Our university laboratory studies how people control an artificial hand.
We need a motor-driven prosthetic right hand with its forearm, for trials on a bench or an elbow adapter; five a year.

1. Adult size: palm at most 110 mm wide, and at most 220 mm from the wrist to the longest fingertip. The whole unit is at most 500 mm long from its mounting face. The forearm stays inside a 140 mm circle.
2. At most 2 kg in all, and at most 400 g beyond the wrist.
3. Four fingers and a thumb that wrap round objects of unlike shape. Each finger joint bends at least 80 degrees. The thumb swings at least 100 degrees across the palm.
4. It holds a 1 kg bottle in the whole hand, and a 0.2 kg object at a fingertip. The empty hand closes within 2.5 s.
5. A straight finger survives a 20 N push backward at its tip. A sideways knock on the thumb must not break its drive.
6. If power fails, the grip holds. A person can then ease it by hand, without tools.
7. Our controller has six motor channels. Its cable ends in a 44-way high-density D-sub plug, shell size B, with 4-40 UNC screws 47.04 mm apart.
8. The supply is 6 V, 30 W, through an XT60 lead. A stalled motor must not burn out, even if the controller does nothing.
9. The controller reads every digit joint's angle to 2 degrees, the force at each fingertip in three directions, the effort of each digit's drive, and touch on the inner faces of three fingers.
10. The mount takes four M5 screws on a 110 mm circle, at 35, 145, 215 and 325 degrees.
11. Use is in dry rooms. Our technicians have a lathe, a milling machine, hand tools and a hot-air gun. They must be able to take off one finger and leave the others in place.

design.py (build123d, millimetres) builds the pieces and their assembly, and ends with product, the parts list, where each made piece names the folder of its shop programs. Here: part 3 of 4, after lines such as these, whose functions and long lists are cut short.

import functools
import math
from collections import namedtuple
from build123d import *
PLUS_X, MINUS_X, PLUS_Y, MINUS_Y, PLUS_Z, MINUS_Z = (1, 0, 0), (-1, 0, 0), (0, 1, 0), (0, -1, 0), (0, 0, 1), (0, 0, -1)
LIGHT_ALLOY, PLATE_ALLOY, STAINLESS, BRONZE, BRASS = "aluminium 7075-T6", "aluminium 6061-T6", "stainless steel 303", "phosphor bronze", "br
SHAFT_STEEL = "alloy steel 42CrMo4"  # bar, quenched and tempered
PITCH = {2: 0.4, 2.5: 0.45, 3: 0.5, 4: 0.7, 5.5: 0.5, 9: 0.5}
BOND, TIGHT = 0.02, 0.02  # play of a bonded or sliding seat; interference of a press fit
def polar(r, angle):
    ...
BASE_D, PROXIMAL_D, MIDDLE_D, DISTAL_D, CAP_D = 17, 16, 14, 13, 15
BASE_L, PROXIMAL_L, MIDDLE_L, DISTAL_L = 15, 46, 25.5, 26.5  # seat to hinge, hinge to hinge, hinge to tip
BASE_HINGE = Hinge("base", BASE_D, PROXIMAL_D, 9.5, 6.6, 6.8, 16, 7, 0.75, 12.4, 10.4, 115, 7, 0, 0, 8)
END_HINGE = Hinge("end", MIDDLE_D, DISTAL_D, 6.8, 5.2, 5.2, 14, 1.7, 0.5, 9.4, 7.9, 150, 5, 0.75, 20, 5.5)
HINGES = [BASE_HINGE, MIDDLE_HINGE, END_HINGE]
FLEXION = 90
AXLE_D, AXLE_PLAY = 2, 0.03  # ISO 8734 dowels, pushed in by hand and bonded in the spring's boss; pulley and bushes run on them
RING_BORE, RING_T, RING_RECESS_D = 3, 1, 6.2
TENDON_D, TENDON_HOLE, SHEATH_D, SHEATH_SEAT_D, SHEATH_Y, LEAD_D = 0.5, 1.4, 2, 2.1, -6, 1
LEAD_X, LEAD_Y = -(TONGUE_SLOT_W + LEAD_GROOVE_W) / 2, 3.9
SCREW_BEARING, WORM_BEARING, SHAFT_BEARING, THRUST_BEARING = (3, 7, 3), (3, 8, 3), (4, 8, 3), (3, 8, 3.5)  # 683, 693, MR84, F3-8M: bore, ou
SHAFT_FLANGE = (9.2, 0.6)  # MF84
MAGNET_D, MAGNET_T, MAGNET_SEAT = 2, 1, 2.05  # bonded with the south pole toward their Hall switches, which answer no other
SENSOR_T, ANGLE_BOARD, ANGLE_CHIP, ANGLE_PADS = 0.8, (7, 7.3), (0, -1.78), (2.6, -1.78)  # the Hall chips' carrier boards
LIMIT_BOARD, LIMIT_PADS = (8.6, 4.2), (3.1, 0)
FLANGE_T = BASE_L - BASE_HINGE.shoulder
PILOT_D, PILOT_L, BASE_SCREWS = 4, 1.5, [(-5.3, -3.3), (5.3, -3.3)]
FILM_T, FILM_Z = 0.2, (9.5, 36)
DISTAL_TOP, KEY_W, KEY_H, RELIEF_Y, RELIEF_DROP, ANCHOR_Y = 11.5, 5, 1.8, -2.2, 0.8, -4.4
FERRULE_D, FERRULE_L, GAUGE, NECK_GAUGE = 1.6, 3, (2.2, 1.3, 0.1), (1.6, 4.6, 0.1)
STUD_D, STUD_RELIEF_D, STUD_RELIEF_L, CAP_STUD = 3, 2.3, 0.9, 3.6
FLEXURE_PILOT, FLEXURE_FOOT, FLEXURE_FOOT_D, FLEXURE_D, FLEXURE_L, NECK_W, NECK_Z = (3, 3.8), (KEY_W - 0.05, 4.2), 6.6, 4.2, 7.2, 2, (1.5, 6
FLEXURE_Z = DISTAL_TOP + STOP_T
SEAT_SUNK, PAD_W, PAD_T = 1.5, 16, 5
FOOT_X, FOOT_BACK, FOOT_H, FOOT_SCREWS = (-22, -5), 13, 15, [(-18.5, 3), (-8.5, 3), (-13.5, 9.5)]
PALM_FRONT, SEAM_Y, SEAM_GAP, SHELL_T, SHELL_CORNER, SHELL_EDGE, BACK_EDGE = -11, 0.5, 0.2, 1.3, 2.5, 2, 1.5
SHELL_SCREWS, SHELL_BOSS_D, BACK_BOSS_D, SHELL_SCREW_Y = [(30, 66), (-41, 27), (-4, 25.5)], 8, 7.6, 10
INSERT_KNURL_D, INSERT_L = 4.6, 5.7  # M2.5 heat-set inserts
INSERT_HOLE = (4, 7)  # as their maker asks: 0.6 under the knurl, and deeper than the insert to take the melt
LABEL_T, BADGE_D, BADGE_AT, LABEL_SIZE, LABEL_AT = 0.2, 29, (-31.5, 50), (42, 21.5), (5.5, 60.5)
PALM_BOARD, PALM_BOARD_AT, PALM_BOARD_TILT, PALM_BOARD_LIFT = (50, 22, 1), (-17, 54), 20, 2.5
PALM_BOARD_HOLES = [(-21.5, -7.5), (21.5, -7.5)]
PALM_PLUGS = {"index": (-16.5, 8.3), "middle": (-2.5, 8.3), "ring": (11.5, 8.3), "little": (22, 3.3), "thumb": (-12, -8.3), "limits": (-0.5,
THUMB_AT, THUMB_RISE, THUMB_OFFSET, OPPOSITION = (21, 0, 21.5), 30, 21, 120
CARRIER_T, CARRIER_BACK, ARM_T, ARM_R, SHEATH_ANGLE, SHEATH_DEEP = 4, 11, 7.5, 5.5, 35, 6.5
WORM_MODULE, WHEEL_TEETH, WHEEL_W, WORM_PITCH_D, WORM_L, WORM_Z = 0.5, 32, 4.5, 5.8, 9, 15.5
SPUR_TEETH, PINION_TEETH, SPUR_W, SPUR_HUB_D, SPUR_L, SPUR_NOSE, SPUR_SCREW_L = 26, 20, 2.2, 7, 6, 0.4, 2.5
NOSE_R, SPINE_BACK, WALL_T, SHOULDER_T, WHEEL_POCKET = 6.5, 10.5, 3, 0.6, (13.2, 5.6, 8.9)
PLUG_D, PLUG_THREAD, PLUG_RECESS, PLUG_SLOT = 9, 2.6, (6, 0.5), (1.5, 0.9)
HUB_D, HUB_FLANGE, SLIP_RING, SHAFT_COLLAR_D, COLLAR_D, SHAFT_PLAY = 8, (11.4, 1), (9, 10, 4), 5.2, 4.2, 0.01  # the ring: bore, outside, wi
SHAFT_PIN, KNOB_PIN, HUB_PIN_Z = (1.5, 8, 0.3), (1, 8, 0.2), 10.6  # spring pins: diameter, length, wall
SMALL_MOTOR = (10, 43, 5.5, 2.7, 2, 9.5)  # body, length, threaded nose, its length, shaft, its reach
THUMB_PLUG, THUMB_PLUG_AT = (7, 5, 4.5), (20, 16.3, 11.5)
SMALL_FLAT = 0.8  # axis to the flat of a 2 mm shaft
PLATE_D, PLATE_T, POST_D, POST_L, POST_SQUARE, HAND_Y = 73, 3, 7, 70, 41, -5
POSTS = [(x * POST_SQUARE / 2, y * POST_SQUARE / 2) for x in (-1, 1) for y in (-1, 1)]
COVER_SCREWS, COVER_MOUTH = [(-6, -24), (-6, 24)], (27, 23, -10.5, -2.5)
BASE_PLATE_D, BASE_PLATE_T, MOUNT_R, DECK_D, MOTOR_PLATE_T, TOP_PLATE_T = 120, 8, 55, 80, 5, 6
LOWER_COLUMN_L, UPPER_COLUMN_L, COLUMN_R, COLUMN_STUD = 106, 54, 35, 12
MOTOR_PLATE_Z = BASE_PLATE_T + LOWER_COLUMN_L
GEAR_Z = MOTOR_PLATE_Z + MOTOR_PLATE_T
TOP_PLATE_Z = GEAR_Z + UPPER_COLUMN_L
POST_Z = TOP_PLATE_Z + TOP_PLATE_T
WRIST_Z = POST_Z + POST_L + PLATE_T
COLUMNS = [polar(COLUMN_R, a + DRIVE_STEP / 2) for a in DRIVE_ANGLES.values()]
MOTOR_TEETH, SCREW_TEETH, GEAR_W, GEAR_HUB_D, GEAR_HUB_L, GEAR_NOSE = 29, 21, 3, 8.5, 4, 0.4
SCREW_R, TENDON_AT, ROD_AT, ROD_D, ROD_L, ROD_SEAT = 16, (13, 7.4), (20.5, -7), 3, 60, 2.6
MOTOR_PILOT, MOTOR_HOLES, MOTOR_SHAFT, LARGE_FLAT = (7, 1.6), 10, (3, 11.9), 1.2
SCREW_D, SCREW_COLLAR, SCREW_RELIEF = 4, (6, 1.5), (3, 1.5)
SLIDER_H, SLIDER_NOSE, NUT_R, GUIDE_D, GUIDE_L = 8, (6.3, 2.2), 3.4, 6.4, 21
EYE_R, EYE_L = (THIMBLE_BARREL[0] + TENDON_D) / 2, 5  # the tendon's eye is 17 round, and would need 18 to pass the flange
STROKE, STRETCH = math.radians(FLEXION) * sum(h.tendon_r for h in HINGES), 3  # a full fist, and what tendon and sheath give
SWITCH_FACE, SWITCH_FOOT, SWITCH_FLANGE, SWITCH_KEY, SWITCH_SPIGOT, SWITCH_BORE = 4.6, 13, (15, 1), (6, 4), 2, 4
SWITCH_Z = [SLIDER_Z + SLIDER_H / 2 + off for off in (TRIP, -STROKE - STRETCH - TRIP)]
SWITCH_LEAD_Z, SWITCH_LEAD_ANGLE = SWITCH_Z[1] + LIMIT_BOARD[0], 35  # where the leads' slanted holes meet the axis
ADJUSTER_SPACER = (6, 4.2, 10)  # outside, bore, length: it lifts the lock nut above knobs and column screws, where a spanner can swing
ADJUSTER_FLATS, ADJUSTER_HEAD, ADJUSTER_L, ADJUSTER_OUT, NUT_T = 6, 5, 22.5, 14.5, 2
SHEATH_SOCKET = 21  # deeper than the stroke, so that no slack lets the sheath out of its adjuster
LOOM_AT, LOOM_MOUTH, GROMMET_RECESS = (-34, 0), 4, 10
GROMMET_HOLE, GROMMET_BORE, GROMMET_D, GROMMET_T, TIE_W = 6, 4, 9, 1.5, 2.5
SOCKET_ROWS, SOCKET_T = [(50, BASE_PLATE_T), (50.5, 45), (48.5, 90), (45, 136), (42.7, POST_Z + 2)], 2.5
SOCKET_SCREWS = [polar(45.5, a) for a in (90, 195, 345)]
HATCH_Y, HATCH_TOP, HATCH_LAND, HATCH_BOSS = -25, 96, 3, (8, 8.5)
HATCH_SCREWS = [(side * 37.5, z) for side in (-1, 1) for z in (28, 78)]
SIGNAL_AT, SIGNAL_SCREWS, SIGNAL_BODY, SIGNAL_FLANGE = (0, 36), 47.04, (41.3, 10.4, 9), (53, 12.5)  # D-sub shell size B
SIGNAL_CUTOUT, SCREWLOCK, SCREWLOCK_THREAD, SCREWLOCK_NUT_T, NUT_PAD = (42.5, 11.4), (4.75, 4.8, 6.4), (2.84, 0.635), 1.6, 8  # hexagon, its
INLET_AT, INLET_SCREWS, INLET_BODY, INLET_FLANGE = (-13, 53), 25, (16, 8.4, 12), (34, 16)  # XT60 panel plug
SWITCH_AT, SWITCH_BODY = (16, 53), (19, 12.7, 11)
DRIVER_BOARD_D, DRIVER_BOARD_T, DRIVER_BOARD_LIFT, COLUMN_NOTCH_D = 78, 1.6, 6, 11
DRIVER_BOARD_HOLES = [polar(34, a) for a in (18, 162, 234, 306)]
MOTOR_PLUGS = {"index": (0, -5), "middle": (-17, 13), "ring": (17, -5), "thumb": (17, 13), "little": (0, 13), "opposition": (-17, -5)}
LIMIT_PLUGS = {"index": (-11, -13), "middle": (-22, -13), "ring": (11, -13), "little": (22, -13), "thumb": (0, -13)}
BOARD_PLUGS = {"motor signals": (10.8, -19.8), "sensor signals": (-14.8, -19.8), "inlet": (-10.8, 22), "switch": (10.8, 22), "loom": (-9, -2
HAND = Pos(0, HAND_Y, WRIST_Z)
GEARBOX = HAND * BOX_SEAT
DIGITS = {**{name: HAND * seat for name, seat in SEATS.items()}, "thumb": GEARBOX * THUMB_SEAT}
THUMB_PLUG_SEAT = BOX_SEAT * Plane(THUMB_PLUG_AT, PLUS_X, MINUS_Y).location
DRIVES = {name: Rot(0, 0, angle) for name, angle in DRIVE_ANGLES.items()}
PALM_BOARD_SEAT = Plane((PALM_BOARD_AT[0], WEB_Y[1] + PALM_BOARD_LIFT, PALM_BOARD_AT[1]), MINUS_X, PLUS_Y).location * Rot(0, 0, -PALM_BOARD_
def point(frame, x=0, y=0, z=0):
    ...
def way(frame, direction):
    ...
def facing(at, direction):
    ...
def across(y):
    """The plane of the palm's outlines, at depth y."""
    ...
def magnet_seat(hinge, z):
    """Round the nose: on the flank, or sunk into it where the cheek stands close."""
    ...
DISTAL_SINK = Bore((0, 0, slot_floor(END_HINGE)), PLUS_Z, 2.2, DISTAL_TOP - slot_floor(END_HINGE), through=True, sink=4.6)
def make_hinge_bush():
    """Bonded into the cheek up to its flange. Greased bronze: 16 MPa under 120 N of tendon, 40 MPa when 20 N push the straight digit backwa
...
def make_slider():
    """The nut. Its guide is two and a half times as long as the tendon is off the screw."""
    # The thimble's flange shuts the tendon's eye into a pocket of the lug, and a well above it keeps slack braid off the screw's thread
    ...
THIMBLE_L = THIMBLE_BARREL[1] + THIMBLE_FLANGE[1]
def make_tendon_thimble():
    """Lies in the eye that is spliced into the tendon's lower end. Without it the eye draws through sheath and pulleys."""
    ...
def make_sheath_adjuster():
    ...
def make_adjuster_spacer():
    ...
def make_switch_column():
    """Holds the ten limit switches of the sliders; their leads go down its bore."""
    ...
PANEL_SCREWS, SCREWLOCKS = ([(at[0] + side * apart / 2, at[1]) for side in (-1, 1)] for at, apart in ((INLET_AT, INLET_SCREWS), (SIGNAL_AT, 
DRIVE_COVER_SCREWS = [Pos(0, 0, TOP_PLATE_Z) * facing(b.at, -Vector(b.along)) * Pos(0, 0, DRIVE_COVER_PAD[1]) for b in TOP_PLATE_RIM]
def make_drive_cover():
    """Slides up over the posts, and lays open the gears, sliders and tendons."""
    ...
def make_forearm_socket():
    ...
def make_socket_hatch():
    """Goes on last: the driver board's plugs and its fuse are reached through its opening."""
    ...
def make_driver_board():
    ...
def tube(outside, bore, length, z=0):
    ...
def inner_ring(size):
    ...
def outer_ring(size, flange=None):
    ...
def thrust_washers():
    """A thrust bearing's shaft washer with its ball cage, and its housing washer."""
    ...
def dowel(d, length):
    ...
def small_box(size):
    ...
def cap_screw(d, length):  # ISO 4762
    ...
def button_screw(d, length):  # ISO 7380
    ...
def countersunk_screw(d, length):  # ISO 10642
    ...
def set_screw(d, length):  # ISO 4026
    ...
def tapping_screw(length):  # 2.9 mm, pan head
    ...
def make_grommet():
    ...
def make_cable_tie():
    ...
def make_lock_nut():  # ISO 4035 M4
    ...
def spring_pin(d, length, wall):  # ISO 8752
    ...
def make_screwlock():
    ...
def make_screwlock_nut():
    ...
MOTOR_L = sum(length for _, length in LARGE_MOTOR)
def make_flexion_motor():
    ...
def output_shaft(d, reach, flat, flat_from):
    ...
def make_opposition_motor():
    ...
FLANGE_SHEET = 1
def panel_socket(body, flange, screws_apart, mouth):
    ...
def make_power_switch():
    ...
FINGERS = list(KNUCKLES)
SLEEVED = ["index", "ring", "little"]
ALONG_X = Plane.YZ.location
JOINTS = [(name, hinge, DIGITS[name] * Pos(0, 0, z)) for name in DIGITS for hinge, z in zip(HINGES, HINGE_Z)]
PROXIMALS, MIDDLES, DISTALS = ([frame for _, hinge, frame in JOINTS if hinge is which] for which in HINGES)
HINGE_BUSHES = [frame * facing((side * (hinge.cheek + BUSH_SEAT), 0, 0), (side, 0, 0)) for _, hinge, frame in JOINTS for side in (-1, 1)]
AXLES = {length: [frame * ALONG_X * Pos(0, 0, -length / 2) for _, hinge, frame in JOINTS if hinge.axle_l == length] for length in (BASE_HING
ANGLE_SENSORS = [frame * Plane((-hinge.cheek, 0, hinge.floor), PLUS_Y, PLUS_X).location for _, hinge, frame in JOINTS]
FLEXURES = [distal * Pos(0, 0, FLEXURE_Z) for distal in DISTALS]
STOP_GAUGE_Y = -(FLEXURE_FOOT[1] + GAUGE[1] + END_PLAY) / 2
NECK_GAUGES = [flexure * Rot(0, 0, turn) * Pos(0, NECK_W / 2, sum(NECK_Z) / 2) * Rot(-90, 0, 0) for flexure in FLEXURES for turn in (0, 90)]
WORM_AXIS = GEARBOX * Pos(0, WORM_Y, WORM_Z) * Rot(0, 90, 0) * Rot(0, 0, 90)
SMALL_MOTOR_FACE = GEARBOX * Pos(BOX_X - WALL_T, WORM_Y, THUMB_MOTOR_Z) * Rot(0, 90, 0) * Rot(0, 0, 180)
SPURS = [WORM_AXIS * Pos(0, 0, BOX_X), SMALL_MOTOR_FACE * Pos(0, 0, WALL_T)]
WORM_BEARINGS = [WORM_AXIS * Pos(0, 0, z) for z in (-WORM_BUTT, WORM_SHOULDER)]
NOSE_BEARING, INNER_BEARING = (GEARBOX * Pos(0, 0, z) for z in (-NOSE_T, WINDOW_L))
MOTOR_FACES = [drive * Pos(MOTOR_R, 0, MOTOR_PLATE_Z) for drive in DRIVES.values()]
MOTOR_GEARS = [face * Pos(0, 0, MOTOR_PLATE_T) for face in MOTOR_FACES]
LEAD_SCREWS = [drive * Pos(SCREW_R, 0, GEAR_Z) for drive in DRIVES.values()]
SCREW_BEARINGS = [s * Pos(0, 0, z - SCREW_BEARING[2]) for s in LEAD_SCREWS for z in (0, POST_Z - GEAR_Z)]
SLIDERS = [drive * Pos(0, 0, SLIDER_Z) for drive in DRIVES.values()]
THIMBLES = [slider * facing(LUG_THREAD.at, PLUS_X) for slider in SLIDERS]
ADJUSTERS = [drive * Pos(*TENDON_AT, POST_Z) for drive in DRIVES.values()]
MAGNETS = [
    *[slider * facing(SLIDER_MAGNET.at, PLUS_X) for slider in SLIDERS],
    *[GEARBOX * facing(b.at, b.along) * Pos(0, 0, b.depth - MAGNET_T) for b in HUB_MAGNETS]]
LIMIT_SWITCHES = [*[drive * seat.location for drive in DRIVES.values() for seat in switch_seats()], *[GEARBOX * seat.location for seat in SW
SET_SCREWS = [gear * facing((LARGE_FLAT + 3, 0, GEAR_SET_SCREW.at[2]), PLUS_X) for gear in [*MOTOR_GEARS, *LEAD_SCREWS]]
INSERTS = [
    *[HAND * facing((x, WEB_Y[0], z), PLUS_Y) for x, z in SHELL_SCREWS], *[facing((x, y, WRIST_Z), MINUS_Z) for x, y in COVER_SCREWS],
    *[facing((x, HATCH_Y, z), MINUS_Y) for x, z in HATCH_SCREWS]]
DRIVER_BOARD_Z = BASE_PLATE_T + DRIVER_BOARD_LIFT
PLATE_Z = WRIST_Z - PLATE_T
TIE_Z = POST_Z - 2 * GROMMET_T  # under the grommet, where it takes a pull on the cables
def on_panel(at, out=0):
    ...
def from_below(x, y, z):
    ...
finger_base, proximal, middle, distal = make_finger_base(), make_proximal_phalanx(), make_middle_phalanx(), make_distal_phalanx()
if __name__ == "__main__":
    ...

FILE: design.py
    cap, flexure, tendon_stop, sleeve = make_tip_cap(), make_tip_flexure(), make_tendon_stop(), make_sleeve()
    pulleys = make_base_pulley(), make_middle_pulley(), make_end_pulley()
    springs = make_base_spring(), make_middle_spring(), make_end_spring()
    bush, angle_sensor, limit_switch, knob, thimble = make_hinge_bush(), make_angle_sensor(), make_limit_switch(), make_release_knob(), make_tendon_thimble()
    post, lower_column, upper_column, adjuster_spacer = make_post(), make_lower_column(), make_upper_column(), make_adjuster_spacer()
    lead_screw, slider, motor_gear, screw_gear, adjuster = make_lead_screw(), make_slider(), make_motor_gear(), make_screw_gear(), make_sheath_adjuster()
    motor, motor_shaft = make_flexion_motor(), output_shaft(*MOTOR_SHAFT, LARGE_FLAT, MOTOR_PLATE_T - 1)
    inner, outer = ({size: ring(size) for size in (SCREW_BEARING, WORM_BEARING, SHAFT_BEARING)} for ring in (inner_ring, outer_ring))
    shaft_washer, housing_washer = thrust_washers()
    axles = {length: dowel(AXLE_D, length) for length in AXLES}
    ring_magnets = [magnet_seat(hinge, 0) * tube(hinge.magnet_d, RING_BORE, RING_T) for hinge in HINGES]
    magnet, gauge, neck_gauge, ferrule = dowel(MAGNET_D, MAGNET_T), small_box(GAUGE), small_box(NECK_GAUGE), tube(FERRULE_D, TENDON_D, FERRULE_L)
    film = tube(PROXIMAL_D + 2 * FILM_T, PROXIMAL_D + BOND, FILM_Z[1] - FILM_Z[0], FILM_Z[0])
    slip_ring = tube(SLIP_RING[1] + 2 * TIGHT, SLIP_RING[0] - 2 * TIGHT, SLIP_RING[2], RING_Z)
    rod, shaft_pin, knob_pin, lock_nut = dowel(ROD_D, ROD_L), spring_pin(*SHAFT_PIN), spring_pin(*KNOB_PIN), make_lock_nut()
    insert = tube(INSERT_HOLE[0] + 2 * TIGHT, 2.5, INSERT_L, -INSERT_L)  # drawn to the root of its knurl, whose crests lie in the melted wall

    spacer, grommet, screwlock, screwlock_nut = tube(6, 3.2, DRIVER_BOARD_LIFT), make_grommet(), make_screwlock(), make_screwlock_nut()
    screws = {
        "finger": cap_screw(2, 10), "palm board": cap_screw(2, 6), "gearbox": cap_screw(3, 6), "foot": cap_screw(3, 10), "driver board": cap_screw(3, 12), "column": cap_screw(4, 12),
        "shell": button_screw(2.5, 16), "cover": button_screw(2.5, 8), "thimble": button_screw(2.5, 6), "wrist": button_screw(3, 10), "drive cover": button_screw(3, 8),
        "flexure": countersunk_screw(2, 5), "motor": countersunk_screw(2, 8), "post": countersunk_screw(3, 12),
        "spur": set_screw(2, SPUR_SCREW_L), "set": set_screw(2.5, 3), "socket": tapping_screw(13), "panel": tapping_screw(9.5)}
    assembly = Compound(children=[
        Location() * make_base_plate(),  # Base plate-1
        Location() * make_forearm_socket(),  # Forearm socket-1
        Location() * make_socket_hatch(),  # Socket hatch-1
        *[facing((x, HATCH_Y - HATCH_LAND, z), MINUS_Y) * screws["cover"] for x, z in HATCH_SCREWS],  # Hatch screw
        Location() * make_drive_cover(),  # Drive cover-1
        *[at * screws["drive cover"] for at in DRIVE_COVER_SCREWS],  # Drive cover screw
        *[Pos(*LOOM_AT, z) * grommet for z in (POST_Z, GEAR_Z)],  # Grommet
        Pos(*LOOM_AT, TIE_Z) * make_cable_tie(),  # Cable tie-1
        *[Pos(x, y, BASE_PLATE_T) * lower_column for x, y in COLUMNS],  # Lower column
        Pos(0, 0, MOTOR_PLATE_Z) * make_motor_plate(),  # Motor plate-1
        *[Pos(x, y, GEAR_Z) * upper_column for x, y in COLUMNS],  # Upper column
        Pos(0, 0, TOP_PLATE_Z) * make_top_plate(),  # Top plate-1
        *[at * screws["column"] for x, y in COLUMNS for at in (from_below(x, y, COLUMN_HEAD_SUNK), Pos(x, y, POST_Z))],  # Column screw
        *[from_below(x, y, SOCKET_HEAD_SUNK) * screws["socket"] for x, y in SOCKET_SCREWS],  # Socket screw
        Pos(0, 0, DRIVER_BOARD_Z) * make_driver_board(),  # Driver board-1
        *[Pos(x, y, BASE_PLATE_T) * spacer for x, y in DRIVER_BOARD_HOLES],  # Board spacer
        *[Pos(x, y, DRIVER_BOARD_Z + DRIVER_BOARD_T) * screws["driver board"] for x, y in DRIVER_BOARD_HOLES],  # Driver board screw
        on_panel(SIGNAL_AT) * panel_socket(SIGNAL_BODY, SIGNAL_FLANGE, SIGNAL_SCREWS, (39.5, 8)),  # Signal socket-1
        *[on_panel(at, FLANGE_SHEET) * screwlock for at in SCREWLOCKS],  # Screwlock
        *[on_panel(at, -SOCKET_T) * screwlock_nut for at in SCREWLOCKS],  # Screwlock nut
        on_panel(INLET_AT) * panel_socket(INLET_BODY, INLET_FLANGE, INLET_SCREWS, (16, 8)),  # Supply inlet-1
        on_panel(SWITCH_AT) * make_power_switch(),  # Motor power switch-1
        *[on_panel(at, FLANGE_SHEET) * screws["panel"] for at in PANEL_SCREWS],  # Panel screw
        *[at * motor for at in MOTOR_FACES],  # Flexion motor
        *[at * motor_shaft for at in MOTOR_FACES],  # Flexion motor shaft
        *[at * Pos(side * MOTOR_HOLES / 2, 0, 0) * screws["motor"] for at in MOTOR_GEARS for side in (-1, 1)],  # Motor screw
        *[at * motor_gear for at in MOTOR_GEARS],  # Motor gear
        *[at * screw_gear for at in LEAD_SCREWS],  # Screw gear
        *[at * lead_screw for at in LEAD_SCREWS],  # Lead screw
        *[at * inner[SCREW_BEARING] for at in SCREW_BEARINGS],  # Screw bearing inner
        *[at * outer[SCREW_BEARING] for at in SCREW_BEARINGS],  # Screw bearing outer
        *[at * Pos(0, 0, COLLAR_Z[1]) * shaft_washer for at in LEAD_SCREWS],  # Thrust bearing race
        *[at * Pos(0, 0, COLLAR_Z[1]) * housing_washer for at in LEAD_SCREWS],  # Thrust bearing seat
        *[at * Pos(0, 0, KNOB_Z) * knob for at in LEAD_SCREWS],  # Release knob
        *[at * Pos(0, 0, SCREW_PIN_HOLE.at[2]) * ALONG_X * knob_pin for at in LEAD_SCREWS],  # Knob pin
        *[at * slider for at in SLIDERS],  # Slider
        *[at * thimble for at in THIMBLES],  # Tendon thimble
        *[at * Pos(0, 0, THIMBLE_L) * screws["thimble"] for at in THIMBLES],  # Thimble screw
        *[at * screws["set"] for at in SET_SCREWS],  # Set screw
        *[drive * Pos(*ROD_AT, GEAR_Z - ROD_SEAT) * rod for drive in DRIVES.values()],  # Guide rod
        Pos(0, 0, GEAR_Z) * make_switch_column(),  # Switch column-1
        *[at * limit_switch for at in LIMIT_SWITCHES],  # Limit switch
        *[at * Pos(0, 0, ADJUSTER_OUT) * adjuster for at in ADJUSTERS],  # Sheath adjuster
        *[at * adjuster_spacer for at in ADJUSTERS],  # Adjuster spacer
        *[at * Pos(0, 0, ADJUSTER_SPACER[2]) * lock_nut for at in ADJUSTERS],  # Lock nut
        *[Pos(x, y, POST_Z) * post for x, y in POSTS],  # Post
        *[from_below(x, y, TOP_PLATE_Z) * screws["post"] for x, y in POSTS],  # Post screw
        Pos(0, 0, PLATE_Z) * make_wrist_plate(),  # Wrist plate-1
        *[Pos(x, y, WRIST_Z) * screws["wrist"] for x, y in POSTS],  # Wrist screw
        Pos(0, 0, WRIST_Z) * make_wrist_cover(),  # Wrist cover-1
        *[from_below(x, y, PLATE_Z) * screws["cover"] for x, y in COVER_SCREWS],  # Cover screw
        HAND * make_palm_frame(),  # Palm frame-1
        *[from_below(x, y + HAND_Y, PLATE_Z) * screws["foot"] for x, y in FOOT_SCREWS],  # Foot screw
        HAND * make_palm_shell(),  # Palm shell-1
        HAND * make_back_shell(),  # Back shell-1
        HAND * THUMB_PLUG_SEAT * small_box(THUMB_PLUG),  # Thumb plug-1
        *[at * insert for at in INSERTS],  # Insert
        *[HAND * facing((x, SHELL_SCREW_Y, z), PLUS_Y) * screws["shell"] for x, z in SHELL_SCREWS],  # Shell screw
        HAND * across(PALM_FRONT).location * Pos(*BADGE_AT) * make_round_label(),  # Round label-1
        HAND * across(PALM_FRONT).location * Pos(*LABEL_AT) * make_oblong_label(),  # Oblong label-1
        HAND * PALM_BOARD_SEAT * make_palm_board(),  # Palm board-1
        *[HAND * PALM_BOARD_SEAT * Pos(x, y, PALM_BOARD[2]) * screws["palm board"] for x, y in PALM_BOARD_HOLES],  # Palm board screw
        GEARBOX * make_thumb_gearbox(),  # Thumb gearbox-1
        *[GEARBOX * facing(b.at, MINUS_Y) * screws["gearbox"] for b in LAP_HOLES],  # Gearbox screw
        SMALL_MOTOR_FACE * make_opposition_motor(),  # Opposition motor-1
        SMALL_MOTOR_FACE * output_shaft(*SMALL_MOTOR[4:], SMALL_FLAT, WALL_T + 1),  # Opposition motor shaft-1
        SPURS[0] * make_thumb_spur(),  # Thumb spur-1
        SPURS[1] * make_thumb_pinion(),  # Thumb pinion-1
        *[at * facing((SMALL_FLAT + SPUR_SCREW_L, 0, SPUR_SET_SCREW.at[2]), PLUS_X) * screws["spur"] for at in SPURS],  # Spur set screw
        WORM_AXIS * make_worm(),  # Worm-1
        *[at * inner[WORM_BEARING] for at in WORM_BEARINGS],  # Worm bearing inner
        *[at * outer[WORM_BEARING] for at in WORM_BEARINGS],  # Worm bearing outer
        GEARBOX * facing(PLUG_SEAT.at, PLUG_SEAT.along) * make_worm_plug(),  # Worm plug-1
        GEARBOX * make_worm_wheel(),  # Worm wheel-1
        GEARBOX * slip_ring,  # Tolerance ring-1
        GEARBOX * make_wheel_hub(),  # Wheel hub-1
        GEARBOX * make_thumb_shaft(),  # Thumb shaft-1
        INNER_BEARING * inner[SHAFT_BEARING],  # Shaft bearing inner-1
        INNER_BEARING * outer[SHAFT_BEARING],  # Shaft bearing outer-1
        NOSE_BEARING * inner[SHAFT_BEARING],  # Nose bearing inner-1
        NOSE_BEARING * outer_ring(SHAFT_BEARING, SHAFT_FLANGE),  # Nose bearing outer-1
        *[GEARBOX * facing((0, 0, b.at[2]), PLUS_Y) * shaft_pin for b in SHAFT_PINS],  # Spring pin
        DIGITS["thumb"] * make_thumb_carrier(),  # Thumb carrier-1
        *[DIGITS[name] * finger_base for name in FINGERS],  # Finger base
        *[DIGITS[name] * from_below(x, y, -PAD_T) * screws["finger"] for name in FINGERS for x, y in BASE_SCREWS],  # Finger screw
        *[at * proximal for at in PROXIMALS],  # Proximal phalanx
        *[at * middle for at in MIDDLES],  # Middle phalanx
        *[at * distal for at in DISTALS],  # Distal phalanx
        *[at * ALONG_X * pulleys[0] for at in PROXIMALS],  # Base pulley
        *[at * ALONG_X * pulleys[1] for at in MIDDLES],  # Middle pulley
        *[at * ALONG_X * pulleys[2] for at in DISTALS],  # End pulley
        *[at * ALONG_X * springs[0] for at in PROXIMALS],  # Base spring
        *[at * ALONG_X * springs[1] for at in MIDDLES],  # Middle spring
        *[at * ALONG_X * springs[2] for at in DISTALS],  # End spring
        *[at * axles[BASE_HINGE.axle_l] for at in AXLES[BASE_HINGE.axle_l]],  # Long axle
        *[at * axles[END_HINGE.axle_l] for at in AXLES[END_HINGE.axle_l]],  # Short axle
        *[at * bush for at in HINGE_BUSHES],  # Hinge bush
        *[at * angle_sensor for at in ANGLE_SENSORS],  # Angle sensor
        *[at * ring_magnets[0] for at in PROXIMALS],  # Base magnet
        *[at * ring_magnets[1] for at in MIDDLES],  # Middle magnet
        *[at * ring_magnets[2] for at in DISTALS],  # End magnet
        *[at * magnet for at in MAGNETS],  # Magnet
        *[at * Pos(0, 0, DISTAL_TOP) * tendon_stop for at in DISTALS],  # Tendon stop
        *[at * Pos(0, ANCHOR_Y, 0) * ferrule for at in FLEXURES],  # Tendon ferrule
        *[at * flexure for at in FLEXURES],  # Tip flexure
        *[at * from_below(0, 0, DISTAL_SINK.at[2] + 0.06) * screws["flexure"] for at in DISTALS],  # Flexure screw
        *[at * Pos(0, STOP_GAUGE_Y, 0) * gauge for at in FLEXURES],  # Strain gauge
        *[at * neck_gauge for at in NECK_GAUGES],  # Neck gauge
        *[at * cap for at in DISTALS],  # Tip cap
        *[DIGITS[name] * Pos(0, 0, BASE_L) * film for name in SLEEVED],  # Contact circuit
        *[DIGITS[name] * Pos(0, 0, BASE_L) * sleeve for name in SLEEVED],  # Sleeve
    ])

    # ---- What each piece is
    def made(folder, material, finish, **more):
        return {"folder": folder, "material": material, "finish": finish, **more}

    def unit(name, material, finish, grams, **more):
        return {"bought": name, "material": material, "finish": finish, "grams": grams, **more}

    def thread(male, d, start, end):
        return {"male": male, "d": d, "pitch": PITCH[d], "from": start, "to": end}

    def tapped(bores):
        return [thread(False, b.d, b.at, tuple(Vector(b.at) + Vector(b.along) * b.depth)) for b in bores if b.kind == "tap"]

    def on_axis(male, d, *spans):
        return [thread(male, d, (0, 0, a), (0, 0, b)) for a, b in spans]

    def screwlock_thread(male, start, end):
        return {"male": male, "d": SCREWLOCK_THREAD[0], "pitch": SCREWLOCK_THREAD[1], "from": (0, 0, start), "to": (0, 0, end)}

    FLEXION_MOTOR = "DC motor 1727, 6 V 2.4 W, planetary gearhead 16 mm 14:1, 128-pulse magnetic encoder"
    OPPOSITION_MOTOR = "DC motor 1016, 6 V 0.4 W, planetary gearhead 10 mm 64:1, 10-pulse magnetic encoder"
    RINGS, WASHERS = ("inner", "outer"), ("race", "seat")
    pieces = {
        "Finger base": made("finger_base", LIGHT_ALLOY, "aluminium"),
        "Proximal phalanx": made("proximal_phalanx", LIGHT_ALLOY, "aluminium"),
        "Middle phalanx": made("middle_phalanx", LIGHT_ALLOY, "aluminium"),
        "Distal phalanx": made("distal_phalanx", LIGHT_ALLOY, "aluminium"),
        "Hinge bush": made("hinge_bush", BRONZE, "bronze"),
        "Angle sensor": made("angle_sensor", "FR4", "green plastic"),
        "Limit switch": made("limit_switch", "FR4", "green plastic"),
        "Tip cap": made("tip_cap", LIGHT_ALLOY, "aluminium", threads=tapped([CAP_THREAD])),
        "Tip flexure": made("tip_flexure", LIGHT_ALLOY, "aluminium", threads=[*tapped([FLEXURE_THREAD]), *on_axis(True, STUD_D, (FLEXURE_L + STUD_RELIEF_L, FLEXURE_L + CAP_STUD))]),
        "Tendon stop": made("tendon_stop", "stainless spring steel 301", "stainless steel"),
        **{f"{h.name.title()} pulley": made(f"{h.name}_pulley", BRASS, "nickel") for h in HINGES},
        **{f"{h.name.title()} spring": made(f"{h.name}_spring", "spring steel", "steel") for h in HINGES},
        "Sleeve": made("sleeve", "silicone", "#d9c9a3 rubber"),
        "Thumb carrier": made("thumb_carrier", LIGHT_ALLOY, "aluminium"),
        "Thumb gearbox": made("thumb_gearbox", LIGHT_ALLOY, "aluminium", threads=tapped([MOTOR_THREAD, PLUG_SEAT])),
        "Thumb shaft": made("thumb_shaft", SHAFT_STEEL, "blackened steel"),
        "Worm": made("worm", STAINLESS, "stainless steel"),
        "Worm wheel": made("worm_wheel", BRONZE, "bronze"),
        "Wheel hub": made("wheel_hub", STAINLESS, "stainless steel"),
        "Worm plug": made("worm_plug", BRASS, "brass", threads=on_axis(True, PLUG_D, (0, PLUG_THREAD))),
        "Thumb spur": made("thumb_spur", BRASS, "brass"),
        "Thumb pinion": made("thumb_pinion", STAINLESS, "stainless steel"),
        "Palm frame": made("palm_frame", LIGHT_ALLOY, "aluminium"),
        "Palm shell": made("palm_shell", "PA12", "#1d1b19 plastic"),
        "Back shell": made("back_shell", "PA12", "#1d1b19 plastic"),
        "Round label": made("round_label", "PET", "#dfd3c3 plastic"),
        "Oblong label": made("oblong_label", "PET", "#dfd3c3 plastic"),
        "Palm board": made("palm_board", "FR4", "green plastic"),
        "Wrist cover": made("wrist_cover", "PA12", "#ece6da plastic"),
        "Wrist plate": made("wrist_plate", "stainless steel 304", "stainless steel"),
        "Post": made("post", STAINLESS, "stainless steel"),
        "Top plate": made("top_plate", PLATE_ALLOY, "aluminium", threads=tapped([*TOP_PLATE_HOLES, *TOP_PLATE_RIM])),
        "Motor plate": made("motor_plate", PLATE_ALLOY, "aluminium"),
        "Base plate": made("base_plate", PLATE_ALLOY, "aluminium"),
        "Upper column": made("upper_column", PLATE_ALLOY, "aluminium", threads=tapped(COLUMN_THREADS)),
        "Lower column": made("lower_column", PLATE_ALLOY, "aluminium", threads=on_axis(True, 4, (LOWER_COLUMN_L + SCREW_RELIEF[1], LOWER_COLUMN_L + COLUMN_STUD))),
        "Lead screw": made("lead_screw", STAINLESS, "stainless steel", threads=on_axis(True, SCREW_D, SCREW_THREAD)),
        "Slider": made("slider", BRONZE, "bronze", threads=tapped(SLIDER_HOLES)),
        "Release knob": made("release_knob", PLATE_ALLOY, "aluminium"),
        "Tendon thimble": made("tendon_thimble", BRASS, "brass"),
        "Motor gear": made("motor_gear", BRASS, "brass"),
        "Screw gear": made("screw_gear", STAINLESS, "stainless steel"),
        "Sheath adjuster": made("sheath_adjuster", BRASS, "brass", threads=on_axis(True, 4, (-SCREW_RELIEF[1], -ADJUSTER_L))),
        "Adjuster spacer": made("adjuster_spacer", BRASS, "brass"),
        "Switch column": made("switch_column", "PA12", "white plastic"),
        "Forearm socket": made("forearm_socket", "PA12", "#1d1b19 plastic"),
        "Socket hatch": made("socket_hatch", "PA12", "#1d1b19 plastic"),
        "Drive cover": made("drive_cover", "PA12", "#1d1b19 plastic"),
        "Driver board": made("driver_board", "FR4", "green plastic"),
        "Flexion motor": unit(FLEXION_MOTOR, "steel", "blackened steel", 55, threads=[thread(False, 2, (s * MOTOR_HOLES / 2, 0, 0), (s * MOTOR_HOLES / 2, 0, -4)) for s in (-1, 1)]),
        "Flexion motor shaft": unit(FLEXION_MOTOR, "steel", "steel", 1),
        "Opposition motor": unit(OPPOSITION_MOTOR, "steel", "nickel", 17, threads=on_axis(True, SMALL_MOTOR[2], (0, SMALL_MOTOR[3]))),
        "Opposition motor shaft": unit(OPPOSITION_MOTOR, "steel", "steel", 0.4),
        **{f"{name} {part}": unit(bought, "steel", "steel", weight) for name, parts, bought, grams in (
            ("Shaft bearing", RINGS, "miniature ball bearing MR84ZZ, 4 x 8 x 3", (0.2, 0.4)), ("Nose bearing", RINGS, "flanged miniature ball bearing MF84ZZ, 4 x 8 x 3", (0.2, 0.45)),
            ("Worm bearing", RINGS, "miniature ball bearing 693, 3 x 8 x 3", (0.2, 0.4)), ("Thrust bearing", WASHERS, "thrust ball bearing F3-8M, 3 x 8 x 3.5", (0.55, 0.3))) for part, weight in zip(parts, grams)},
        "Screw bearing inner": {"bought": "BEARING 683"},
        "Screw bearing outer": {"bought": "BEARING 683"},
        "Long axle": unit("hardened dowel pin 2 m6 x 16, stainless, ISO 8734", "stainless steel 420", "steel", 0.39),
        "Short axle": unit("hardened dowel pin 2 m6 x 14, stainless, ISO 8734", "stainless steel 420", "steel", 0.34),
        **{f"{h.name.title()} magnet": unit(f"ring magnet {h.magnet_d} x {RING_BORE} x {RING_T}, magnetised across, neodymium N38", "neodymium magnet", "nickel", grams) for h, grams in zip(HINGES, (0.24, 0.16, 0.09))},
        "Insert": unit(f"heat-set insert M2.5 x {INSERT_L}, brass, knurl {INSERT_KNURL_D}, for a hole of {INSERT_HOLE[0]}", "brass", "brass", 0.4, threads=on_axis(False, 2.5, (0, -INSERT_L))),
        "Tolerance ring": unit("tolerance ring 9 x 10 x 4, slips at 1.2 N m", "stainless spring steel 301", "stainless steel", 0.15, flexible=True),
        "Strain gauge": {"bought": "foil strain gauge, T rosette half bridge, 2 x 1 kilohm, grids matched to 0.5 %", "material": "polyimide", "finish": "#c8742a plastic"},
        "Neck gauge": {"bought": "foil strain gauge, two grids in line, half bridge, 2 x 1 kilohm, grids matched to 0.5 %", "material": "polyimide", "finish": "#c8742a plastic"},
        "Contact circuit": unit("flexible contact sensor film, 5 V", "polyimide", "#d8401c plastic", 0.4),
        "Tendon ferrule": unit("stop sleeve for 0.5 mm line, 1.6 x 3", "copper", "copper", 0.04),
        "Thumb plug": unit("keyed in-line connector, 12 way", "pa6", "white plastic", 0.2),
        "Signal socket": unit("D-sub HD 44 panel socket", "steel", "nickel", 14),
        "Screwlock": unit("D-sub female screwlock 4-40 UNC", "brass", "nickel", 0.9, threads=[screwlock_thread(True, 0, -SCREWLOCK[2]), screwlock_thread(False, SCREWLOCK[1], 1)]),
        "Screwlock nut": unit("hexagon nut 4-40 UNC, small pattern", "brass", "nickel", 0.18, threads=[screwlock_thread(False, 0, -SCREWLOCK_NUT_T)]),
        "Supply inlet": unit("XT60 panel plug, 30 A", "pa6", "yellow plastic", 6),
        "Motor power switch": {"bought": "SWITCH rocker"},
        "Grommet": unit("rubber grommet for a 6 mm hole, 6 x 4, 1.5 mm panel", "rubber", "black rubber", 0.23, flexible=True),  # slit to go round the cables
        "Cable tie": unit("cable tie 2.5 x 100, cut short", "pa6", "white plastic", 0.1, flexible=True),
        "Board spacer": unit("round spacer M3 x 6, bore 3.2, outside 6, nylon", "pa6", "white plastic", 0.14),
        "Spring pin": unit("slotted spring pin ISO 8752 1.5 x 8, heavy duty, 1.58 kN", "spring steel", "oiled spring steel", 0.066, flexible=True),
        "Knob pin": unit("slotted spring pin ISO 8752 1 x 8, heavy duty, 0.7 kN", "spring steel", "oiled spring steel", 0.028, flexible=True),
        **{name: {"bought": standard} for name, standard in {
            "Magnet": "MAGNET 2x1", "Guide rod": "ISO2338 3x60", "Lock nut": "ISO4035 M4",
            "Flexure screw": "ISO10642 M2x5", "Thimble screw": "ISO7380 M2.5x6", "Hatch screw": "ISO7380 M2.5x8",
            "Finger screw": "ISO4762 M2x10", "Palm board screw": "ISO4762 M2x6", "Gearbox screw": "ISO4762 M3x6", "Foot screw": "ISO4762 M3x10",
            "Driver board screw": "ISO4762 M3x12", "Column screw": "ISO4762 M4x12", "Shell screw": "ISO7380 M2.5x16", "Cover screw": "ISO7380 M2.5x8",
            "Wrist screw": "ISO7380 M3x10", "Drive cover screw": "ISO7380 M3x8", "Motor screw": "ISO10642 M2x8", "Post screw": "ISO10642 M3x12", "Spur set screw": "ISO4026 M2x2.5",
            "Set screw": "ISO4026 M2.5x3", "Socket screw": "TAPPING 2.9x13", "Panel screw": "TAPPING 2.9x9.5"}.items()}}

    def each(piece, *numbers):
        return [f"{piece}-{n}" for n in numbers]

    def every(piece, count):
        return each(piece, *range(1, count + 1))

    def pair(piece, n):
        return each(piece, 2 * n - 1, 2 * n)

    def put(copies, direction=None, travel=15, frame=Location()):
        step = {"put": [copies] if isinstance(copies, str) else copies}
        return {**step, "from": way(frame, direction), "travel": travel} if direction else step

    def put_along(copies, frame, *moves):
        return {**put(copies), "path": [way(frame, move) for move in moves]}

    def between_posts(copies, lift, angle):
        return put_along(copies, Location(), (0, 0, lift), (*polar(35, round(angle / 90) * 90), 0))

    def rings(bearing, n=1, parts=RINGS):
        return [f"{bearing} {part}-{n}" for part in parts]

    def hinge_joint(name, on, moves, frame, axis, **more):
        return {"name": name, "type": "hinge", "on": on, "moves": moves, "at": point(frame), "axis": way(frame, axis), **more}

    def cable(d, finish, *stations):
        """Stations are (body, frame, place) or (body, frame, place, direction); without one the cable heads from the last place to the next."""
        places = [Vector(point(s[1], *s[2])) for s in stations]
        heading = lambda k: Vector(way(stations[k][1], stations[k][3])) if len(stations[k]) > 3 else (places[k + 1] - places[k]).normalized() + (places[k] - places[k - 1]).normalized()
        return {"d": d, "finish": finish, "through": [[s[0], tuple(places[k]), tuple(heading(k).normalized())] for k, s in enumerate(stations)]}

    def backward(stations):
        return [(*s[:3], tuple(-v for v in s[3])) if len(s) > 3 else s for s in stations[::-1]]

    def wrap(body, frame, hinge, angles):
        """The tendon's turn round a pulley, from the palm side over the top."""
        return [(body, frame, ((a / 360 - 0.5) * (TENDON_D + 0.04), *polar(hinge.tendon_r, 180 - a)), (0, *polar(1, 90 - a))) for a in angles]

    def to_palm_plug(name, by_way_of):
        return [*[("frame", HAND, p) for p in by_way_of], ("frame", HAND * PALM_BOARD_SEAT, (*PALM_PLUGS[name], 3), MINUS_Z)]

    def to_driver_plug(at, aside=0, high=5):
        return ("frame", WORLD, (at[0] + aside, at[1], DRIVER_BOARD_Z + DRIVER_BOARD_T + high), MINUS_Z)

    # ---- The five digits and their tendon drives
    WORLD, WRIST = Location(), Pos(0, 0, WRIST_Z)
    SHEATH_WAYS = {  # through the palm, then through the wrist plate and under it
        "index": ([(15.6, -6.6, 63), (2.2, -7.6, 49.6), (-6.4, -7, 36.6), (-9.2, -6.6, 24.8)], [(-6.4, -12.2, -2), (-4.6, -13.4, -25)]),
        "middle": ([(-2.2, -6.8, 62), (-8, -7.8, 40), (-11.6, -7.4, 22)], [(-12.2, -8.8, -2), (-13.2, -5.2, -25)]),
        "ring": ([(-16.8, -5.8, 57.4), (-12.2, -5, 34.8), (-7.8, -4.4, 21.2)], [(2.8, -9, 7.8), (9.4, -8.8, -2.8), (13, -7.8, -25)]),
        "little": ([(-32.6, -5.6, 44.2), (-16.4, -4.8, 22.8)], [(-2.8, -9.4, 5.6), (2.4, -8.8, -2.4), (5.6, -0.4, -24.4)])}

    THUMB_SHEATH_WAY = [(38.4, -3, -2.2), (37.8, 1.2, -14.6), (28.8, 6, -26.8), (19, 9.4, -37.2)]
    LEAD_WAYS = {  # behind the frame, to the palm board
        "index": [(14.6, 5.4, 69.6), (-2, 10.6, 67.2)], "middle": [(-4.4, 5, 75.4), (-15.6, 10.6, 64.2)], "ring": [(-23, 6, 68.5), (-28.6, 10.6, 60.5)],
        "little": [(-41.8, 10.4, 53), (-40, 10.2, 50.8)], "thumb": [(22.5, 15, 57), (12, 14, 59), (0.4, 12, 52)]}
    SWING_LEAD_WAYS = [[(10.4, 5, 20), (0.8, 12.4, 26.8), (-6.2, 16.6, 36.2), (-9.6, 15.8, 41)], [(6.6, 4.2, 22.6), (-2.4, 13.8, 31), (-7.8, 16.6, 37.8), (-11.8, 12.4, 43.6)]]
    PALE, PINK, FINE_LEAD_D = "#e3c4b8 plastic", "#d9a08c plastic", 0.4
    ARCH_Z = 42  # the signal cables arch over the driver board's plugs
    bodies, joins, joints, stops, couples, drives, coil_springs, cables, groups = {"frame": ["Base plate-1"]}, [], [], [], [], [], [], [], []
    for n, name in enumerate(DIGITS, 1):
        thumb, drive, seat = name == "thumb", DRIVES[name], DIGITS[name]
        links = ["Thumb carrier-1" if thumb else f"Finger base-{n}", f"Proximal phalanx-{n}", f"Middle phalanx-{n}", f"Distal phalanx-{n}"]
        chain = ["thumb carrier" if thumb else "frame", f"{name} proximal", f"{name} middle", f"{name} distal"]
        for body, link in zip(chain, links):
            bodies.setdefault(body, []).append(link)
        fitted = [[put(link)] for link in links]
        tip, sensor_foot = DISTALS[n - 1], FLEXURES[n - 1]
        bodies[chain[3]] += [*(f"{piece}-{n}" for piece in ("Tendon stop", "Strain gauge", "Tendon ferrule", "Tip flexure", "Flexure screw", "Tip cap")), *pair("Neck gauge", n)]
        joins += [[f"Strain gauge-{n}", f"Tendon stop-{n}", "glue"], *[[copy, f"Tip flexure-{n}", "glue"] for copy in pair("Neck gauge", n)]]
        # the braid is knotted behind its ferrule on the bench, and drawn through the digit with a threading wire before the cap goes on, finger-tight
        fitted[3] += [put(f"Tendon stop-{n}", PLUS_Z, 6, tip), put(f"Strain gauge-{n}", PLUS_Z, 6, tip), put(f"Tip flexure-{n}", PLUS_Z, 8, tip), put(f"Flexure screw-{n}", MINUS_Z, 20, tip),
                      *[put(f"Neck gauge-{k}", PLUS_Z, 8, NECK_GAUGES[k - 1]) for k in (2 * n - 1, 2 * n)], put(f"Tendon ferrule-{n}", PLUS_Z, 12, tip), put(f"Tip cap-{n}", PLUS_Z, 17, tip)]
        if name in SLEEVED:
            film_copy, sleeve_copy = (f"{piece}-{SLEEVED.index(name) + 1}" for piece in ("Contact circuit", "Sleeve"))
            bodies[chain[1]] += [film_copy, sleeve_copy]
            joins += [[film_copy, links[1], "glue"], [sleeve_copy, film_copy, "press"]]
            fitted[1] += [put(film_copy, PLUS_Z, 46, seat), put(sleeve_copy, PLUS_Z, 52, seat)]
        tendon = []
        splices = [(body, JOINTS[3 * n - 3 + j][2], (LEAD_X, LEAD_Y, HINGES[j].floor), MINUS_Z) for j, body in enumerate(chain[1:])]
        for j, hinge in enumerate(HINGES):
            k, joint, frame = 3 * n - 2 + j, f"{name} {hinge.name}", JOINTS[3 * n - 3 + j][2]
            wheel, spring, ring_magnet = (f"{hinge.name.title()} {piece}-{n}" for piece in ("pulley", "spring", "magnet"))
            sensor, bushes = f"Angle sensor-{k}", pair("Hinge bush", k)
            axle, idler = f"Short axle-{n}" if hinge is END_HINGE else f"Long axle-{2 * n - 1 + j}", f"{joint} pulley"
            bodies[chain[j]] += [spring, axle, ring_magnet]
            bodies[chain[j + 1]] += [sensor, *bushes]
            bodies[idler] = [wheel]
            joins += [*[[copy, links[j], "glue"] for copy in (axle, ring_magnet)], *[[copy, links[j + 1], "glue"] for copy in (sensor, *bushes)]]
            joints += [hinge_joint(joint, chain[j], chain[j + 1], frame, PLUS_X, range=[0, FLEXION]), hinge_joint(idler, chain[j], idler, frame, PLUS_X)]
            stops += [{"joint": joint, "at": end, "between": [links[j + 1], links[j]]} for end in (0, FLEXION)]  # unopposed, the thumb lands on the palm's edge first
            if j:
                couples.append({"follows": joint, "drive": f"{name} base", "ratio": 1, "cable": True})
            couples.append({"follows": idler, "drive": f"{name} base", "ratio": sum(h.tendon_r for h in HINGES[j:]) / hinge.tendon_r, "cable": True})
            path, _ = spring_path(hinge)
            coil_springs.append({"copy": spring, "from": [chain[j], point(frame * ALONG_X, *(path[0] @ 0))], "to": [chain[j + 1], point(frame * ALONG_X, *(path[-1] @ 1))]})
            fitted[j + 1][1:1] = [put(bushes[0], MINUS_X, 4, frame), put_along(sensor, frame, (1, 0, 0), (0, 0, -18))]
            # The upper link takes the spring's leg, winds it up and is lowered over the tongue. Medium-strength retaining compound goes into the boss through the open cheek,
            # and the axle slides in from the other side, so that none of it reaches pulley or bush; what it pushes out is wiped off before the second bush goes on.
            fitted[j] += [put(ring_magnet, MINUS_X, 10, frame), put(wheel, PLUS_Z, 17, frame), put(spring, PLUS_X, 10, frame), put(f"@{name} {hinge.name} link", PLUS_Z, 22, frame),
                          put(axle, MINUS_X, 18, frame), put(bushes[1], PLUS_X, 5, frame)]
            run_on = [SHEATH_ANGLE - 90] if thumb and j == 0 else []
            for body, angles in ((chain[j], [*run_on, 0, 70]), (chain[j + 1], [165]), (idler, [240]), (chain[j + 1], [300, 360])):
                tendon += wrap(body, frame, hinge, angles)
            cables.append(cable(FINE_LEAD_D, PINK, (chain[j + 1], ANGLE_SENSORS[k - 1], (*ANGLE_PADS, SENSOR_T + FINE_LEAD_D / 2), (1, 0.2, 0.3)), *backward([splices[j]])))
            lead = [splices[j], (chain[j], frame, (LEAD_X, LEAD_Y + hinge.lead_bow, (hinge.floor - hinge.shoulder) / 2), MINUS_Z), (chain[j], frame, (LEAD_X, LEAD_Y, -hinge.shoulder), MINUS_Z)]
            if j:
                cables.append(cable(LEAD_D, PINK, *lead, splices[j - 1]))
            else:
                to_palm = lead
        groups += [{"group": f"{name} {HINGES[j - 1].name} link" if j else name + " digit", "steps": fitted[j]} for j in (3, 2, 1, 0)]

        adjuster_top, eye = ADJUSTERS[n - 1] * Pos(0, 0, ADJUSTER_OUT + ADJUSTER_HEAD), SLIDERS[n - 1] * Pos(*TENDON_AT, SLIDER_H / 2)
        if thumb:
            mouth = Vector(SHEATH_MOUTH)
            sheath = [*[(chain[0], seat, tuple(mouth + Vector(SHEATH_IN) * deep), tuple(-Vector(SHEATH_IN))) for deep in (SHEATH_DEEP, -2)], *[("frame", WRIST, p) for p in THUMB_SHEATH_WAY]]
            plug = HAND * THUMB_PLUG_SEAT * Pos(0, 0, THUMB_PLUG[2] / 2)
            to_palm[2:] = [(chain[0], seat, (LEAD_X - 1, 14, FLANGE_T - 2)), ("frame", GEARBOX, (1, 12, -12)),
                           ("frame", GEARBOX, (8, 14, -4)), ("frame", plug, (0, -THUMB_PLUG[1] / 2, 0), PLUS_Y)]
            cables.append(cable(LEAD_D, PINK, ("frame", plug, (0, THUMB_PLUG[1] / 2, 0), PLUS_Y), *to_palm_plug(name, LEAD_WAYS[name])))
        else:
            in_hand, in_wrist = SHEATH_WAYS[name]
            sheath = [("frame", seat, (0, SHEATH_Y, z), MINUS_Z) for z in (4, -PAD_T - 1)] + [("frame", HAND, p) for p in in_hand] + [("frame", WRIST, p) for p in in_wrist]
            to_palm += [("frame", seat, (LEAD_X, LEAD_Y, -PAD_T - 0.5), MINUS_Z), *to_palm_plug(name, LEAD_WAYS[name])]
        sheath += [("frame", adjuster_top, (0, 0, z), MINUS_Z) for z in (0.5, -SHEATH_SOCKET)]  # its other end is bonded into its seat in the digit
        spliced_eye = [((0, 0.2, EYE_L), MINUS_Z), ((0, EYE_R, 0), MINUS_Z), ((0, 0, -EYE_R), MINUS_Y), ((0, -EYE_R, 0), PLUS_Z), ((0, 0, EYE_L), PLUS_Z)]
        to_groove = [(chain[3], tip, (LEAD_X, LEAD_Y, DISTAL_TOP + 1), MINUS_Z), splices[2]]
        upper_pads, lower_pads = (("frame", at, (*LIMIT_PADS, SENSOR_T + LEAD_D / 2), PLUS_X) for at in LIMIT_SWITCHES[2 * n - 2:2 * n])
        lead_hole = drive * Pos(0, 0, SWITCH_LEAD_Z) * Rot(0, SWITCH_LEAD_ANGLE, 0)
        cables += [
            cable(SHEATH_D, PALE, *sheath),
            cable(TENDON_D, "#d8d8d2 plastic", *[(f"{name} slider", eye, *station) for station in spliced_eye], *backward(sheath), *tendon,
                  *[(chain[3], tip, (0, ANCHOR_Y, z), PLUS_Z) for z in (DISTAL_TOP, FLEXURE_Z + FERRULE_L)]),
            cable(LEAD_D, PINK, *to_palm),
            *[cable(FINE_LEAD_D, PINK, (chain[3], sensor_foot, at, along), *to_groove) for at, along in (
                ((0, NECK_W / 2 + 0.3, NECK_Z[0] + 2), (-0.7, 0.7, 0)), ((-NECK_W / 2 - 0.3, 0, NECK_Z[0] + 2), (-0.7, 0.7, 0)))],
            cable(FINE_LEAD_D, PINK, (chain[3], sensor_foot, (-GAUGE[0] / 2, STOP_GAUGE_Y, 0.3), (-0.7, 0, 0.7)), (chain[3], sensor_foot, (-3.4, 0, 2.2), PLUS_Y), *to_groove),
            cable(2, "grey rubber", ("frame", MOTOR_FACES[n - 1], (0, 0, -MOTOR_L), MINUS_Z), to_driver_plug(MOTOR_PLUGS[name])),
            cable(LEAD_D, PINK, lower_pads, *[("frame", drive, (SWITCH_FACE + LEAD_D / 2, LEAD_D + 0.5, z), PLUS_Z) for z in (SWITCH_LEAD_Z + 3, SWITCH_LEAD_Z + 9)], *backward([upper_pads])),
            cable(LEAD_D, PINK, upper_pads, ("frame", drive, (SWITCH_FACE + LEAD_D / 2, 0, SWITCH_Z[0] - 7), MINUS_Z), *[("frame", lead_hole, (0, 0, z), MINUS_Z) for z in (8, 3.5)],
                  *[("frame", drive, (LEAD_D, 0, z), MINUS_Z) for z in (SWITCH_LEAD_Z - 2, ARCH_Z)], to_driver_plug(LIMIT_PLUGS[name]))]
        if name in SLEEVED:
            cables.append(cable(FINE_LEAD_D, PINK, (chain[1], splices[0][1], (LEAD_X, 6.7, FILM_Z[0] + 1), (0, -0.6, -0.8)), splices[0]))

        shaft, screw_copy, slider_copy, knob_copy = f"Flexion motor shaft-{n}", f"Lead screw-{n}", f"Slider-{n}", f"Release knob-{n}"
        bodies[f"{name} motor"] = [shaft, f"Motor gear-{n}", f"Set screw-{n}"]
        bodies[f"{name} screw"] = [screw_copy, f"Screw gear-{n}", f"Set screw-{5 + n}", *pair("Screw bearing inner", n), f"Thrust bearing race-{n}", knob_copy, f"Knob pin-{n}"]
        bodies[f"{name} slider"] = [slider_copy, f"Tendon thimble-{n}", f"Thimble screw-{n}", f"Magnet-{n}"]
        # the turned journals of screws and worm are a j5 push fit drawn at its nominal size
        joins += [*[[ring, screw_copy, "press"] for ring in pair("Screw bearing inner", n)], [f"Screw bearing outer-{2 * n - 1}", "Motor plate-1", "glue"], [f"Screw bearing outer-{2 * n}", "Top plate-1", "glue"],
                  *[[f"Knob pin-{n}", copy, "press"] for copy in (screw_copy, knob_copy)],
                  [f"Magnet-{n}", slider_copy, "glue"], *[[switch, "Switch column-1", "glue"] for switch in pair("Limit switch", n)], [f"Guide rod-{n}", "Top plate-1", "glue"]]
        joints += [{"name": f"{name} slider", "type": "slide", "on": "frame", "moves": f"{name} slider", "at": point(SLIDERS[n - 1], SCREW_R), "axis": MINUS_Z, "range": [0, STROKE]},
                   hinge_joint(f"{name} screw", "frame", f"{name} screw", LEAD_SCREWS[n - 1], PLUS_Z), hinge_joint(f"{name} motor", "frame", f"{name} motor", MOTOR_FACES[n - 1], PLUS_Z)]
        couples += [{"follows": f"{name} slider", "drive": f"{name} base", "ratio": STROKE / FLEXION, "cable": True},  # the travel of all three hinges, counted to the first
                    {"follows": f"{name} screw", "drive": f"{name} slider", "ratio": 360 / PITCH[SCREW_D], "between": [screw_copy, slider_copy]},
                    {"follows": f"{name} motor", "drive": f"{name} screw", "ratio": -SCREW_TEETH / MOTOR_TEETH, "between": [f"Motor gear-{n}", f"Screw gear-{n}"]}]
        # 41 mN m at the gearhead pull 53 N at the slider; 45 N are left after the thumb's sheath, which bends most: 190 degrees at a friction of 0.05.
        # The driver limits the current's peaks to 0.85 A
        drives.append({"joint": f"{name} base", "by": [f"Flexion motor-{n}", shaft], "rated": 0.31, "peak": 0.37, "speed": 40, "brake": True})
        groups += [{"group": f"{name} nut", "steps": [put(slider_copy), put(f"Magnet-{n}", MINUS_X, 5, drive)]},
                   {"group": f"{name} spindle", "steps": [put(screw_copy), put(f"@{name} nut", MINUS_Z, 60), put(f"Screw gear-{n}", MINUS_Z, 12), put(f"Set screw-{5 + n}", PLUS_X, 8, drive),
                                                          put(rings("Thrust bearing", n, WASHERS), PLUS_Z, 18)]}]

    # ---- Thumb opposition. The tolerance ring slips at 1.2 N m, or 10 N across the straight thumb's tip: 185 MPa in a tooth's root, and 150 N along the worm
    bodies["thumb carrier"] += ["Thumb shaft-1", "Wheel hub-1", "Tolerance ring-1", "Worm wheel-1", *each("Magnet", 6, 7), *every("Spring pin", 2), "Shaft bearing inner-1", "Nose bearing inner-1"]
    bodies["worm"] = ["Worm-1", "Thumb spur-1", "Spur set screw-1", *every("Worm bearing inner", 2)]
    bodies["opposition motor"] = ["Opposition motor shaft-1", "Thumb pinion-1", "Spur set screw-2"]
    joins += [["Spring pin-1", "Wheel hub-1", "press"], ["Spring pin-1", "Thumb shaft-1", "press"], ["Spring pin-2", "Thumb carrier-1", "press"], ["Spring pin-2", "Thumb shaft-1", "press"],
              ["Tolerance ring-1", "Wheel hub-1", "press"], ["Worm wheel-1", "Tolerance ring-1", "press"], *[[copy, "Wheel hub-1", "glue"] for copy in each("Magnet", 6, 7)],
              *[[ring, "Worm-1", "press"] for ring in every("Worm bearing inner", 2)],
              *[[copy, "Thumb gearbox-1", "glue"] for copy in ["Shaft bearing outer-1", "Nose bearing outer-1", *pair("Limit switch", 6)]]]
    joints = [hinge_joint("thumb opposition", "frame", "thumb carrier", GEARBOX, MINUS_Z, range=[0, OPPOSITION]), *joints,
              hinge_joint("worm", "frame", "worm", WORM_AXIS, PLUS_Z), hinge_joint("opposition motor", "frame", "opposition motor", SMALL_MOTOR_FACE, PLUS_Z)]
    couples += [{"follows": "worm", "drive": "thumb opposition", "ratio": -WHEEL_TEETH, "between": ["Worm-1", "Worm wheel-1"]},
                {"follows": "opposition motor", "drive": "worm", "ratio": -SPUR_TEETH / PINION_TEETH, "between": ["Thumb pinion-1", "Thumb spur-1"]}]
    # 21 mN m at the gearhead, through spurs of 1.3 and a worm stage of 32 at an efficiency of 0.3 together; the winding itself limits a stall to 0.27 A
    drives.append({"joint": "thumb opposition", "by": ["Opposition motor-1", "Opposition motor shaft-1"], "rated": 0.26, "peak": 0.35, "speed": 40, "brake": True})
    # the inserts are pushed in hot, and their knurls melt 0.3 deep into the holes' walls
    joins += [*[[f"Insert-{n}", shell, "press"] for n, shell in enumerate(["Palm shell-1"] * 3 + ["Wrist cover-1"] * 2 + ["Forearm socket-1"] * 4, 1)],
              ["Thumb plug-1", "Back shell-1", "glue"], ["Round label-1", "Palm shell-1", "glue"], ["Oblong label-1", "Palm shell-1", "glue"], ["Motor power switch-1", "Forearm socket-1", "snap"],
              ["Grommet-1", "Top plate-1", "snap"], ["Grommet-2", "Motor plate-1", "snap"]]

    # ---- Electrics. The six PID loops are on the bench, beyond the signal socket; an opening drive waits there while its tendon's gauge reads no pull.
    # Motor rail: 6 V, 6.3 A fuse in a holder, from the supply inlet through the motor power switch to three DRV8848 on the driver board, at the most 0.85 A a flexion motor and 0.27 A for the thumb's swing.
    #   A timer on each motor's shunt puts the bridges to sleep after 17 s of a digit's stall, or 5 s of the swing's. Then, or with the switch off, the screws and the worm hold the grip, and the knobs release it.
    #   Each gearmotor has a 6-core lead (motor, 5 V, encoder A and B) to its plug there.
    # Sensor rail: 5 V, 0.25 A, from a regulator ahead of the switch. It feeds the encoders, the sliders' limit switches (a 3-core lead a pair, their open-drain outputs joined)
    #   and, by the 10-core loom, the palm board. That board takes a 12-core lead from each digit (three angle sensors, contact film, and three half bridges with a supply and
    #   return of their own) and a 3-core lead from each limit switch of the thumb's swing, and amplifies the bridges.
    #   PWM, encoder, limit and multiplexed signals, and the 5 V as their reference, leave by the 44-way signal socket.
    def down_forearm(y, x):
        return [("frame", WRIST, (x - 3, 20 + y, 0)), ("frame", WRIST, (x + 3, 15 + y, -22)), *[("frame", WORLD, (LOOM_AT[0], y, z), MINUS_Z) for z in (POST_Z + 4, TIE_Z - TIE_W / 2, MOTOR_PLATE_Z - MOTOR_L + 5)]]

    def from_panel(at, body, x=0):
        return ("frame", on_panel(at), (x, 0, -body[2]), MINUS_Z)

    cables += [
        cable(2.4, "#c8402c rubber", ("frame", HAND * PALM_BOARD_SEAT, (*PALM_PLUGS["loom"], 4.5), (0.3, -0.6, 0.5)),
              *[("frame", HAND, p) for p in ((-27.5, 12, 36.5), (-33.5, 11, 24), (-38, 14.5, 12))], *down_forearm(-0.8, -33), to_driver_plug(BOARD_PLUGS["loom"])),
        cable(1.6, "#c8402c rubber", ("frame", SMALL_MOTOR_FACE, (0, 0, -SMALL_MOTOR[1]), MINUS_Z), ("frame", HAND, (-33, 10, 16)), *down_forearm(1.2, -30.5), to_driver_plug(MOTOR_PLUGS["opposition"])),
        *[cable(LEAD_D, PINK, ("frame", at, (*LIMIT_PADS, SENSOR_T + LEAD_D / 2), PLUS_X), *to_palm_plug("limits", points)) for at, points in zip(LIMIT_SWITCHES[-2:], SWING_LEAD_WAYS)],
        *[cable(d, "grey rubber", from_panel(SIGNAL_AT, SIGNAL_BODY, -x), ("frame", WORLD, (x, -2, ARCH_Z)), to_driver_plug(BOARD_PLUGS[plug])) for d, x, plug in ((4, 5.5, "motor signals"), (3.4, -5.5, "sensor signals"))],
        *[cable(1.8, colour, from_panel(INLET_AT, INLET_BODY, x), ("frame", WORLD, (BOARD_PLUGS["inlet"][0] - 1 - x / 2, 29, 46)), to_driver_plug(BOARD_PLUGS["inlet"], -x / 2, 10)) for colour, x in (("red rubber", -3.6), ("black rubber", 3.6))],
        *[cable(1.8, "red rubber", ("frame", on_panel(SWITCH_AT), (x, -2, -16), (0, -1, -0.3)), ("frame", WORLD, (BOARD_PLUGS["switch"][0] + 1.5 - x / 2, 30.5, 44)), to_driver_plug(BOARD_PLUGS["switch"], -x / 2, 10)) for x in (-3.5, 3.5)]]

    # ---- Assembly: the hand first, then the drive pack, built downward from its top plate
    # Set screws, the screws of motors, fingers and flexures, the worm's plug and the small motor's nose go in with thread locker; lead screws, worm and bushes are greased.
    groups += [
        {"group": "wheel", "steps": [put("Wheel hub-1"), *[put(f"Magnet-{n}", tuple(-Vector(b.along)), 5, GEARBOX) for n, b in enumerate(HUB_MAGNETS, 6)],
                                     put("Tolerance ring-1", PLUS_Z, 6, GEARBOX), put("Worm wheel-1", PLUS_Z, 6, GEARBOX)]},
        {"group": "worm shaft", "steps": [put("Worm-1"), put(rings("Worm bearing", 1), MINUS_X, 5, GEARBOX), put(rings("Worm bearing", 2), PLUS_X, 11, GEARBOX)]},
        {"group": "gearbox", "steps": [
            put("Thumb gearbox-1"), put("@worm shaft", MINUS_X, 30, GEARBOX), put("Worm plug-1", MINUS_X, 6, GEARBOX),
            put(["Opposition motor-1", "Opposition motor shaft-1"], MINUS_X, 25, GEARBOX), put("Thumb spur-1", PLUS_X, 8, GEARBOX), put("Spur set screw-1", PLUS_X, 6, SPURS[0]),
            put("Thumb pinion-1", PLUS_X, 8, GEARBOX), put("Spur set screw-2", PLUS_X, 6, SPURS[1]),
            *[put_along(rings(bearing), GEARBOX, (0, 0, rise), (0, -12, 0)) for bearing, rise in (("Shaft bearing", -4), ("Nose bearing", 4))],
            put(pair("Limit switch", 6), MINUS_Y, 15, GEARBOX), put("@wheel", MINUS_Y, 16, GEARBOX), put("Thumb shaft-1", MINUS_Z, 26, GEARBOX), put("Spring pin-1", MINUS_Y, 12, GEARBOX)]},
